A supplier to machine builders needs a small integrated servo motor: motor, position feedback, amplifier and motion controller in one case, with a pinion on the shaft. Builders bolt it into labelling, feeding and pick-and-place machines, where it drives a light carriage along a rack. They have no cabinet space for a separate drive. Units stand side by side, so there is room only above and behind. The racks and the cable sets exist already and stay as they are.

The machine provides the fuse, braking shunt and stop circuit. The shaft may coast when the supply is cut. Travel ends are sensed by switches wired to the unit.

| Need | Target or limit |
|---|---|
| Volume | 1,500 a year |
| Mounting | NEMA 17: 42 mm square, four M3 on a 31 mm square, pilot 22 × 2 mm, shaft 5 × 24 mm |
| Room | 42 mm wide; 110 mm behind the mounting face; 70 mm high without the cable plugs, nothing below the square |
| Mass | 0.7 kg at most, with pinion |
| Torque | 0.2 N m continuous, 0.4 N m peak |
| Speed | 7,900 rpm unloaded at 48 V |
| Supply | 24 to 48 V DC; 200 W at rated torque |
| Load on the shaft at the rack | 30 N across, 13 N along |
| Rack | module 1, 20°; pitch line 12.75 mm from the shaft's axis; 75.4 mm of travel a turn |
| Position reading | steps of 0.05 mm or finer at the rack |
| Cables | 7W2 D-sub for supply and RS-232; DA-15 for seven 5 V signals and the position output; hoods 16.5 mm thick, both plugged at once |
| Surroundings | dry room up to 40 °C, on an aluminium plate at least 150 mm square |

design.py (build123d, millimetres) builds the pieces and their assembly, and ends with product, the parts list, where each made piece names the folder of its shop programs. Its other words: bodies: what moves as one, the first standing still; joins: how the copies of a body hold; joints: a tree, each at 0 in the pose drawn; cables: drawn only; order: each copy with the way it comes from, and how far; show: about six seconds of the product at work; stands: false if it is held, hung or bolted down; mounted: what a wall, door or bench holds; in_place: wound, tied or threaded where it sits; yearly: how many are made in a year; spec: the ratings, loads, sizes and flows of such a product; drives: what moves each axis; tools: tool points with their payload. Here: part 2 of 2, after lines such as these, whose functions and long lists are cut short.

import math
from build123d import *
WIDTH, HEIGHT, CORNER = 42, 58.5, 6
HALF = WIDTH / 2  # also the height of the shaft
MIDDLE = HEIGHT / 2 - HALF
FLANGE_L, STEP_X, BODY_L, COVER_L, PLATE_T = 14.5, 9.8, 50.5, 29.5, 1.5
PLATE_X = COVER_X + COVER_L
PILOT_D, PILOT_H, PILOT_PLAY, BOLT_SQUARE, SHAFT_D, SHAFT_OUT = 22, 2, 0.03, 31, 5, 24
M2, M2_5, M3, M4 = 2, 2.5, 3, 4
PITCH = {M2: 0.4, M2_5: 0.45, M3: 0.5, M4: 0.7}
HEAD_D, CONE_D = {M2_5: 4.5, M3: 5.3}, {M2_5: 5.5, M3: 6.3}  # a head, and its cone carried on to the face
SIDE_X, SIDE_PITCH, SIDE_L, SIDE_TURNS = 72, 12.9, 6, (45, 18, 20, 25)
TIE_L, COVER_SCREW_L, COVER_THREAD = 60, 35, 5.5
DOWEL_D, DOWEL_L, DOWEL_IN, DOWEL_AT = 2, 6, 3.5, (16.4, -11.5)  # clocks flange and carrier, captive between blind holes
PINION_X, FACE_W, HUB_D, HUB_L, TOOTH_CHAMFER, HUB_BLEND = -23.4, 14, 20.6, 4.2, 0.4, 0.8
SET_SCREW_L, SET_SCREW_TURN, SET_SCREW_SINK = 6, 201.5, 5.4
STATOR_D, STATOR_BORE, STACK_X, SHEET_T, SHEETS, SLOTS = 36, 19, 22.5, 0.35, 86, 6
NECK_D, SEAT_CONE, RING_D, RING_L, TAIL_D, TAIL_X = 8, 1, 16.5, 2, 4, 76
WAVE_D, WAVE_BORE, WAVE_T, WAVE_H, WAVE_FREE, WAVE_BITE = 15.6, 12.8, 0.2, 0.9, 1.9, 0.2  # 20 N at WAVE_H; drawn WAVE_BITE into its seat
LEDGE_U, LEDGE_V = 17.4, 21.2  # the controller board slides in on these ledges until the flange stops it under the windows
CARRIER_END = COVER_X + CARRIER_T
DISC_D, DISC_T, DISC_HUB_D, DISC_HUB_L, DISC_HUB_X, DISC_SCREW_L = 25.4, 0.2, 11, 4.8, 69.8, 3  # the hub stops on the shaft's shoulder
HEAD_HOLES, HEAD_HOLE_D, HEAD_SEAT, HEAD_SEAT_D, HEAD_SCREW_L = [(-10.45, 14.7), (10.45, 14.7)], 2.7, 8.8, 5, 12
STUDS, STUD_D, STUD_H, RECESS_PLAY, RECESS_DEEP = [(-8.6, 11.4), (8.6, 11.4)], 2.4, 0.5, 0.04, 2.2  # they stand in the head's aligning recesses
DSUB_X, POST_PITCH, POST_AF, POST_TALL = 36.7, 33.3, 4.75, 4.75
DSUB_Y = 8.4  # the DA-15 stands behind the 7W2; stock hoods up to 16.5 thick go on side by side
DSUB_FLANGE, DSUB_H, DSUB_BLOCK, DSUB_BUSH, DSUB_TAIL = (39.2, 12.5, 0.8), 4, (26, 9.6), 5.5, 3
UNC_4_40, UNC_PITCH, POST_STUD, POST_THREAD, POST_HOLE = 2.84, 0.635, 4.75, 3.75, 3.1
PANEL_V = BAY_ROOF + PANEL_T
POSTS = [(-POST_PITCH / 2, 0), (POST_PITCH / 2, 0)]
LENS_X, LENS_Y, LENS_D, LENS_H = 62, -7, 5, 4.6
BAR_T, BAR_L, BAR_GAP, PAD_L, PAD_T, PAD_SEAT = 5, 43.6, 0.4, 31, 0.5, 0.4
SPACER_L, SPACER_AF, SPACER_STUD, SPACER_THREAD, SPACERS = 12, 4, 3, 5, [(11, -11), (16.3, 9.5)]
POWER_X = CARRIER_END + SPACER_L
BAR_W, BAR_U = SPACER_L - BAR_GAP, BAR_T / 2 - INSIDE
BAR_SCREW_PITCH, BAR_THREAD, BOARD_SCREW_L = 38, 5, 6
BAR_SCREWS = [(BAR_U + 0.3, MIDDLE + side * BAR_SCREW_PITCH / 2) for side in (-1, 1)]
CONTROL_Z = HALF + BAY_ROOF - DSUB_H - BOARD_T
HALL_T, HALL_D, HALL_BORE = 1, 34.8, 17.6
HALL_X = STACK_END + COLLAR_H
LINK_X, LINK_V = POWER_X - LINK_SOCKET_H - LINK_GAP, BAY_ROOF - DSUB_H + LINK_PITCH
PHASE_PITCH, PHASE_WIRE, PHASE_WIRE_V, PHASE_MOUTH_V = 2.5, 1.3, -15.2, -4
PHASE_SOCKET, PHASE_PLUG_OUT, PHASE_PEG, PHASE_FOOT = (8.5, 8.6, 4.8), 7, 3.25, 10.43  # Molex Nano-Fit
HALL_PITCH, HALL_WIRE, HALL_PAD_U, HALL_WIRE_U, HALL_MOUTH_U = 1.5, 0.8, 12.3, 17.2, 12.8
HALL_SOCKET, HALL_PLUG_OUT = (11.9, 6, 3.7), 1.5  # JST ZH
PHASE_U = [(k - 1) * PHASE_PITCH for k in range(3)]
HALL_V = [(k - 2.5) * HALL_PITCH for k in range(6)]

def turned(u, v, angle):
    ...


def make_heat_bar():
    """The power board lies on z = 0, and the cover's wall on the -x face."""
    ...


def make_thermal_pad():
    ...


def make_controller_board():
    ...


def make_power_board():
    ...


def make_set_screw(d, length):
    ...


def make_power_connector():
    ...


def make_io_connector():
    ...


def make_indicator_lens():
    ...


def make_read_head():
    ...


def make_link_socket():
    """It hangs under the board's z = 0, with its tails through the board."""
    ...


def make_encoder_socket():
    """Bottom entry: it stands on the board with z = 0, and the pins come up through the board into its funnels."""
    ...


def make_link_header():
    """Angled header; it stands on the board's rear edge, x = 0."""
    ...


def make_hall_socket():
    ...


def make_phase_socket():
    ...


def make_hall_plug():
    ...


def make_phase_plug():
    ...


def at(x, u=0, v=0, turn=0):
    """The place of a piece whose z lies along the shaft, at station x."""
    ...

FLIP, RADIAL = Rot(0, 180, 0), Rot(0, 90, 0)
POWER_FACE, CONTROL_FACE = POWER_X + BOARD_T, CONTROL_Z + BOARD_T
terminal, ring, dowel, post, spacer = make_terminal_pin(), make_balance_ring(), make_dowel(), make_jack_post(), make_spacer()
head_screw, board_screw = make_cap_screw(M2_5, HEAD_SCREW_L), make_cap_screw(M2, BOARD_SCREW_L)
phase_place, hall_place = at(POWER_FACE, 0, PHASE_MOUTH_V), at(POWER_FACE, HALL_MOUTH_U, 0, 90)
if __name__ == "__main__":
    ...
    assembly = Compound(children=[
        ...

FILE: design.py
        at(DISC_HUB_X + DISC_HUB_L / 2, turn=180) * Pos(TAIL_D / 2 + DISC_SCREW_L, 0, 0) * RADIAL * make_set_screw(M2_5, DISC_SCREW_L),  # Disc set screw-1
        at(CARRIER_END) * make_read_head(),  # Encoder read head-1
        *[at(CARRIER_END + HEAD_SEAT, u, v) * head_screw for u, v in HEAD_HOLES],  # Read head screw
        Pos(0, 0, CONTROL_Z) * make_controller_board(),  # Controller board-1
        Pos(DSUB_X, -DSUB_Y, CONTROL_FACE) * make_power_connector(),  # Power connector-1
        Pos(DSUB_X, DSUB_Y, CONTROL_FACE) * make_io_connector(),  # IO connector-1
        *[Pos(DSUB_X + x, y, HALF + PANEL_V) * post for y in (-DSUB_Y, DSUB_Y) for x, _ in POSTS],  # Jack post
        Pos(LENS_X, LENS_Y, HEIGHT) * make_indicator_lens(),  # Indicator lens-1
        Pos(LINK_X, 0, CONTROL_FACE) * make_link_header(),  # Link header-1
        *[at(CARRIER_END, u, v) * spacer for u, v in SPACERS],  # Spacer
        at(POWER_X) * make_power_board(),  # Power board-1
        at(POWER_X) * make_link_socket(),  # Link socket-1
        at(POWER_FACE) * make_encoder_socket(),  # Encoder socket-1
        phase_place * make_phase_socket(),  # Phase socket-1
        phase_place * make_phase_plug(),  # Phase plug-1
        hall_place * make_hall_socket(),  # Hall socket-1
        hall_place * make_hall_plug(),  # Hall plug-1
        at(POWER_X, BAR_U, MIDDLE) * make_heat_bar(),  # Heat bar-1
        at(POWER_X - PAD_SEAT, BAR_U, MIDDLE) * make_thermal_pad(),  # Thermal pad-1
        *[at(POWER_FACE, u, v) * board_screw for u, v in BAR_SCREWS + SPACERS],  # Board screw
    ])


def copies(name, count):
    return [f"{name}-{k + 1}" for k in range(count)]


def made(name, material, finish, **more):
    return {name: {"folder": name.lower().replace(" ", "_"), "material": material, "finish": finish, **more}}


def bought(name, sold_as, material, finish, grams, **more):
    return {name: {"bought": sold_as, "material": material, "finish": finish, "grams": grams, **more}}


def thread(male, d, start, end):
    return {"male": male, "d": d, "pitch": PITCH.get(d, UNC_PITCH), "from": list(start), "to": list(end)}


def countersunk(name, d, length, finish, grams):
    shank = thread(True, d, (0, 0, (d - CONE_D[d]) / 2), (0, 0, -length))
    return bought(name, f"countersunk screw ISO 7046 M{d}x{length}, cross recess", "steel", finish, grams, threads=[shank])


def post_threads(length, d, stud, deep):
    return [thread(True, d, (0, 0, 0), (0, 0, -stud)), thread(False, d, (0, 0, length), (0, 0, length - deep))]


def put(names, way, travel):
    return {"put": [names] if isinstance(names, str) else names, "from": list(way), "travel": travel}


def lead(d, colour, points):
    """A wire through points (x, u, v, heading)."""
    return {"d": d, "finish": f"{colour} plastic", "through": [["case", [x, u, HALF + v], heading] for x, u, v, heading in points]}


FRONT, REAR, NEAR, FAR, ABOVE, BELOW = (-1, 0, 0), (1, 0, 0), (0, -1, 0), (0, 1, 0), (0, 0, 1), (0, 0, -1)
LAMINATIONS, COILS, LINERS, PINS = copies("Lamination", SHEETS), copies("Coil", SLOTS), copies("Slot liner", SLOTS), copies("Terminal pin", 2 * SLOTS)
DSUB_THREADS = [thread(False, UNC_4_40, (x, y, DSUB_H), (x, y, DSUB_H - POST_THREAD)) for x, y in POSTS]
PHASE_X, PHASE_END = POWER_FACE + PHASE_SOCKET[2] / 2, PHASE_MOUTH_V - PHASE_PLUG_OUT
HALL_PLUG_X, HALL_END = POWER_FACE + HALL_SOCKET[2] / 2, HALL_MOUTH_U + HALL_PLUG_OUT
# The rating holds on a 150 square aluminium plate at 40 C. The bridge stops at 120 C in the winding or 85 C on the power board.
VOLTS, NO_LOAD_RPM, RATED_TORQUE, PEAK_TORQUE, PEAK_AMPS = 48, 7900, 0.2, 0.4, 8
RADIAL_LOAD, AXIAL_LOAD = 30, 13  # N on the shaft

product = {
    "name": "Integrated servo motor, NEMA 17, with pinion",
    "yearly": 1500,
    "pieces": {
        **made("Body", "aluminium 6063-T6", "#313331 anodised aluminium"),
        **made("Front flange", "aluminium 6061-T6", "#18171b anodised aluminium"),
        **made("Rear cover", "aluminium 6063-T6", "#2d2d31 anodised aluminium"),
        **made("End plate", "aluminium 5052-H32", "#2d2d31 anodised aluminium"),
        **made("Bearing carrier", "aluminium 6061-T6", "aluminium"),
        **made("Heat bar", "aluminium 6061-T6", "aluminium"),
        **made("Thermal pad", "silicone", "grey rubber"),
        **made("Shaft", "stainless steel 420", "stainless steel"),
        **made("Balance ring", "brass C360", "brass"),
        **made("Pinion", "steel C45", "#5e5750 blackened steel"),
        **made("Lamination", "electrical steel M270-35A", "steel"),
        **made("End insulator", "PA6-GF30", "white plastic"),
        **made("Slot liner", "PET", "white plastic", flexible=True),
        **made("Hall board", "FR4", "green plastic"),
        **made("Controller board", "FR4", "green plastic"),
        **made("Power board", "FR4", "green plastic"),
        # plain wire off the reel, which a needle winder lays round each tooth
        **bought("Coil", "enamelled copper wire 0.65, grade 1, class F, 2.9 m for 32 turns", "copper", "copper", 8.5, flexible=True),
        **bought("Terminal pin", "terminal pin with collar and star knurl, 0.7 x 6.4, tinned brass", "brass", "tin", 0.03),
        **bought("Magnet ring", "ring magnet 18.2 x 13 x 35, neodymium N42SH, radially oriented, unmagnetised", "neodymium", "nickel", 33.4),
        **bought("Front bearing inner", "ball bearing 626-2Z/C3", "bearing steel", "bright steel", 2.4),
        **bought("Front bearing outer", "ball bearing 626-2Z/C3", "bearing steel", "bright steel", 6),
        **bought("Rear bearing inner", "ball bearing 625-2Z/C3", "bearing steel", "bright steel", 1.4),
        **bought("Rear bearing outer", "ball bearing 625-2Z/C3", "bearing steel", "bright steel", 3.6),
        **bought("Shim", "shim ring 13 x 19 x 0.2, steel, DIN 988", "steel", "bright steel", 0.2),
        **bought("Circlip", "bore circlip DIN 472 19 x 1, groove 20 x 1.1", "spring steel", "blackened spring steel", 0.8, flexible=True),
        **bought("Wave washer", f"wave spring washer for bearing 625, 15.6 x 12.8 x 0.2, free height {WAVE_FREE}, 20 N", "spring steel", "bright steel", 0.1, flexible=True),
        "Dowel": {"bought": f"ISO2338 {DOWEL_D}x{DOWEL_L}"},
        **countersunk("Tie screw", M3, TIE_L, "zinc steel", 2.9),
        **countersunk("Cover screw", M2_5, COVER_SCREW_L, "blackened steel", 1.2),
        **countersunk("Side screw", M3, SIDE_L, "blackened steel", 0.4),
        "Pinion set screw": {"bought": f"ISO4026 M{M4}x{SET_SCREW_L}", "finish": "blackened steel"},
        "Disc set screw": {"bought": f"ISO4026 M{M2_5}x{DISC_SCREW_L}"},
        "Read head screw": {"bought": f"ISO4762 M{M2_5}x{HEAD_SCREW_L}"},
        "Board screw": {"bought": f"ISO4762 M{M2}x{BOARD_SCREW_L}"},
        **bought("Spacer", "male-female hexagon standoff M2 x 12 + 3, 4 across flats, brass", "brass", "brass", 1.4, threads=post_threads(SPACER_L, M2, SPACER_STUD, SPACER_THREAD)),
        **bought("Jack post", "D-sub jack post 4-40 UNC, hexagon 4.75", "brass", "nickel", 0.8, threads=post_threads(POST_TALL, UNC_4_40, POST_STUD, POST_THREAD)),
        **bought("Encoder disc", "code wheel 25.4, 500 lines and index, on a hub with bore 4", "aluminium", "aluminium", 1.5,
                 threads=[thread(False, M2_5, (DISC_HUB_D / 2, 0, DISC_HUB_L / 2), (TAIL_D / 2, 0, DISC_HUB_L / 2))]),
        **bought("Encoder read head", "optical encoder module HEDS-9140, 500 lines, 5 V, long bent pins", "PBT", "black plastic", 4),
        **bought("Power connector", "D-sub connector 7W2, male, straight for boards, 20 A", "steel", "#b9a48c nickel", 9, threads=DSUB_THREADS),
        **bought("IO connector", "D-sub connector DA-15, female, straight for boards", "steel", "#b9a48c nickel", 8, threads=DSUB_THREADS),
        **bought("Indicator lens", "light pipe, dome 5, stem 3", "PC", "clear", 0.2),
        **bought("Link header", "pin header 2x13, 2 mm pitch, angled, 2 A a pin", "PA6", "black plastic", 1),
        **bought("Link socket", "pin header, female 2x13, 2 mm pitch, 4.3 mm high", "PA6", "black plastic", 0.9),
        **bought("Encoder socket", "pin header, female 1x5, bottom entry, 2.54 mm pitch, 3.5 mm high", "PA6", "black plastic", 0.3),
        **bought("Phase socket", "Molex Nano-Fit connector, 3 ways, angled header, 8 A", "PA6", "black plastic", 0.6),
        **bought("Phase plug", "Molex Nano-Fit connector, 3 ways, keyed plug, 8 A", "PA6", "black plastic", 0.6),
        **bought("Hall socket", "JST ZH connector, 6 ways, side entry header", "PA6", "white plastic", 0.3),
        **bought("Hall plug", "JST ZH connector, 6 ways, keyed plug", "PA6", "white plastic", 0.2),
    },
    "bodies": {
        "case": ["Body-1"],
        "rotor": ["Shaft-1", "Magnet ring-1", *copies("Balance ring", 2), "Front bearing inner-1", "Rear bearing inner-1",
                  "Pinion-1", "Pinion set screw-1", "Encoder disc-1", "Disc set screw-1"],
    },
    "joins": [
        *[[a, b, "glue"] for a, b in zip(LAMINATIONS, LAMINATIONS[1:])],  # bonding varnish on the sheet
        *[[sheet, "Body-1", "glue"] for sheet in LAMINATIONS],
        *[[coil, end, "glue"] for coil in COILS for end in copies("End insulator", 2)],  # impregnating varnish
        *[[pin, "End insulator-2", "press"] for pin in PINS],
        *[[pin, other, "solder"] for k, pin in enumerate(PINS) for other in (COILS[k // 2], "Hall board-1")],
        *[[liner, LAMINATIONS[0], "glue"] for liner in LINERS],  # varnished to the whole stack
        ["Thermal pad-1", "Heat bar-1", "glue"],  # it clings by its own tack and is squeezed 20% by the board
        *[[ring, "Shaft-1", "glue"] for ring in ["Magnet ring-1", *copies("Balance ring", 2)]],
        ["Front bearing inner-1", "Shaft-1", "press"],
        ["Rear bearing inner-1", "Shaft-1", "press"],
        ["Front bearing outer-1", "Front flange-1", "glue"],  # retaining compound
        ["Circlip-1", "Front flange-1", "snap"],
        *[[pin, "Body-1", "press"] for pin in copies("Dowel", 2)],
        ["Indicator lens-1", "Body-1", "glue"],
        *[[part, "Controller board-1", "solder"] for part in ("Power connector-1", "IO connector-1", "Link header-1")],
        *[[part, "Power board-1", "solder"] for part in ("Link socket-1", "Encoder socket-1", "Phase socket-1", "Hall socket-1")],
        # these four are plugged and pull apart by hand: sprung contacts hold them, and a latch the phase plug
        ["Link header-1", "Link socket-1", "press"],
        ["Encoder read head-1", "Encoder socket-1", "press"],
        ["Phase plug-1", "Phase socket-1", "press"],
        ["Hall plug-1", "Hall socket-1", "press"],
    ],
    "joints": [{"name": "shaft", "type": "hinge", "on": "case", "moves": "rotor", "at": [0, 0, HALF], "axis": list(REAR)}],
    "drives": [{"joint": "shaft", "by": [LAMINATIONS[SHEETS // 2], "Magnet ring-1"], "rated": RATED_TORQUE, "peak": PEAK_TORQUE, "speed": 6 * NO_LOAD_RPM, "brake": False}],
    "tools": [{"on": "Pinion-1", "at": [PINION_X + FACE_W / 2, 0, HALF], "payload_kg": RADIAL_LOAD / 10}],
    # Supply rails
    #   VBUS, 24 to 48 V, 4.1 A, 8 A peak: from the machine by contacts A1 and A2 of the 7W2, then five pins each way in the link header.
    #     The machine's fuse, braking shunt (set to 52 V) and stop button lie in this feed: the stop takes the supply off the bridge, and the shaft coasts.
    #     A 1500 W diode on the power board clamps surges under 78 V; all parts on VBUS bear 80 V or more. Over 54 V the processor stops braking.
    #   +5.5 V, 0.3 A: 100 V step-down converter on the controller board. Behind it are regulators of 5 V for the serial lines and the buffer,
    #     of 3.3 V for the processor, and of 5 V, 0.15 A, for both D-subs; that one limits a short outside, so the logic keeps its supply.
    #   +9 V, 0.15 A: 100 V step-down converter on the power board, for the three gate drivers.
    #   +5 V, 0.1 A, and 3.3 V, 0.02 A: linear regulators behind it, for the encoder and the Hall latches, and for the current amplifiers.
    # Loads and sensors
    #   Winding, 4.1 A rated, 8 A peak: six MOSFETs on the power board, phase plug, three AWG 20 wires, Hall board, terminal pins, coils.
    #   Shunts in phases U and V, read to 16 A each way: link header, two analogue inputs; at 12 A comparators stop the bridge by the timer's break input.
    #   Hall latches and the winding's thermistors: six AWG 28 wires (+5 V, three signals, heat, return), Hall plug, link header, four inputs of the processor.
    #   Encoder: its five pins stand in the encoder socket; link header; the processor's quadrature inputs, and by a buffer the DA-15.
    #   Thermistor of the bridge, on the power board: link header, an analogue input.
    #   Limit switches and other inputs and outputs: seven clamped 5 V lines on the DA-15. There is no brake and no fan.
    "cables": [
        *[lead(PHASE_WIRE, colour, [(HALL_X + HALL_T, u, PHASE_WIRE_V, REAR), (CARRIER_END, u, PHASE_WIRE_V, REAR),
                                    (PHASE_X + PHASE_WIRE_V - PHASE_END, u, PHASE_WIRE_V, REAR), (PHASE_X, u, PHASE_END, ABOVE)])
          for u, colour in zip(PHASE_U, ("yellow", "red", "black"))],
        *[lead(HALL_WIRE, colour, [(HALL_X + HALL_T, HALL_PAD_U, v, REAR), (SIDE_X, HALL_WIRE_U, v, REAR),
                                   (HALL_PLUG_X + HALL_END - HALL_WIRE_U, HALL_WIRE_U, v, REAR), (HALL_PLUG_X, HALL_END, v, NEAR)])
          for v, colour in zip(HALL_V, ("red", "blue", "green", "white", "orange", "black"))],
    ],
    "order": [
        {"group": "stator", "steps": [
            {"put": LAMINATIONS[:1]},
            *[put(sheet, REAR, 5) for sheet in LAMINATIONS[1:]],
            put(LINERS, REAR, 35),
            put("End insulator-1", FRONT, 10),
            put("End insulator-2", REAR, 10),
            put(PINS, REAR, 10),
            {"put": COILS, "in_place": "wound"},  # the winder ties each end off on its pin
            put("Hall board-1", REAR, 10)]},
        {"group": "rotor", "steps": [
            {"put": ["Shaft-1"]},
            put("Balance ring-1", FRONT, 50),
            put("Magnet ring-1", REAR, 60),
            put("Balance ring-2", REAR, 25),  # the rotor is then cured, balanced, and magnetised in a skewed fixture
            put(["Rear bearing inner-1", "Rear bearing outer-1"], REAR, 20)]},
        {"group": "front end", "steps": [
            {"put": ["Front flange-1"]},
            put(["Front bearing inner-1", "Front bearing outer-1"], FRONT, 15),
            put("Shim-1", FRONT, 10),
            put("Circlip-1", FRONT, 10),
            put("@rotor", REAR, 45)]},
        {"group": "rear end", "steps": [{"put": ["Bearing carrier-1"]}, put("Wave washer-1", FRONT, 15)]},  # the seat centres the washer, and grease keeps it there
        {"group": "controller", "steps": [
            {"put": ["Controller board-1"]},
            put(["Power connector-1", "IO connector-1", "Link header-1"], ABOVE, 10)]},
        {"group": "padded bar", "steps": [{"put": ["Heat bar-1"]}, put("Thermal pad-1", REAR, 10)]},
        {"group": "power stage", "steps": [
            {"put": ["Power board-1"]},
            put("Link socket-1", FRONT, 10),
            put(["Encoder socket-1", "Phase socket-1", "Hall socket-1"], REAR, 10),
            put("@padded bar", FRONT, 10),
            put(["Board screw-1", "Board screw-2"], REAR, 10)]},  # half a turn slack, so that the bar can find the cover's wall
        {"put": ["Body-1"]},
        put("Dowel-1", FRONT, 10),
        put("Dowel-2", REAR, 10),
        put("@stator", FRONT, 50),
        put("Indicator lens-1", ABOVE, 10),
        put("@front end", FRONT, 70),
        put("@rear end", REAR, 25),
        put(copies("Tie screw", 4), REAR, TIE_L + 15),
        put("Encoder disc-1", REAR, 15),
        put("Disc set screw-1", NEAR, 20),
        put(copies("Spacer", 2), REAR, 15),
        # two long 4-40 screws through the post holes draw the controller up from its ledges, and hold it until the first two posts are in
        {"put": ["@controller"], "path": [[0, 0, HALF + LEDGE_V - CONTROL_Z], [POWER_X, 0, 0]]},
        put(copies("Jack post", 4), ABOVE, 10),
        {"put": ["Encoder read head-1"], "path": [[STUD_H + 0.1, 0, 0], [0, -40, 0]]},
        put(copies("Read head screw", 2), REAR, 20),
        put("@power stage", REAR, 20),
        put("Phase plug-1", BELOW, 15),
        put("Hall plug-1", FAR, 15),
        put("Rear cover-1", REAR, 35),
        put(copies("Side screw", 4), NEAR, 10),  # they draw the loose bar flat against the wall
        put(["Board screw-3", "Board screw-4"], REAR, 20),  # only now are all four board screws tightened, through the cover's open end
        put("End plate-1", REAR, 10),
        put(copies("Cover screw", 4), REAR, COVER_SCREW_L + 5),
        put("Pinion-1", FRONT, 25),
        put("Pinion set screw-1", (0, *turned(1, 0, SET_SCREW_TURN)), 15),
    ],
    "show": [
        {"move": {"shaft": 90}, "seconds": 0.7},
        {"move": {"shaft": 180}, "seconds": 0.7},
        {"move": {"shaft": -90}, "seconds": 1.3},
        {"move": {"shaft": 720}, "seconds": 2, "steady": True},
        {"move": {"shaft": 360}, "seconds": 1.3},
    ],
    "spec": {
        "size": [SHAFT_OUT + PLATE_X + PLATE_T, WIDTH, HEIGHT + LENS_H],
        "grams": 610,
        "mates": [["Front flange-1", "NEMA 17"]],
        "volts": VOLTS,
        "watts": 200,
        "loads": [{"on": "Pinion-1", "newtons": RADIAL_LOAD, "way": list(BELOW)}, {"on": "Pinion-1", "newtons": AXIAL_LOAD, "way": list(REAR)},
                  {"joint": "shaft", "newton_metres": PEAK_TORQUE}],
    },
    "stands": False,
    "mounted": ["Front flange-1"],
}
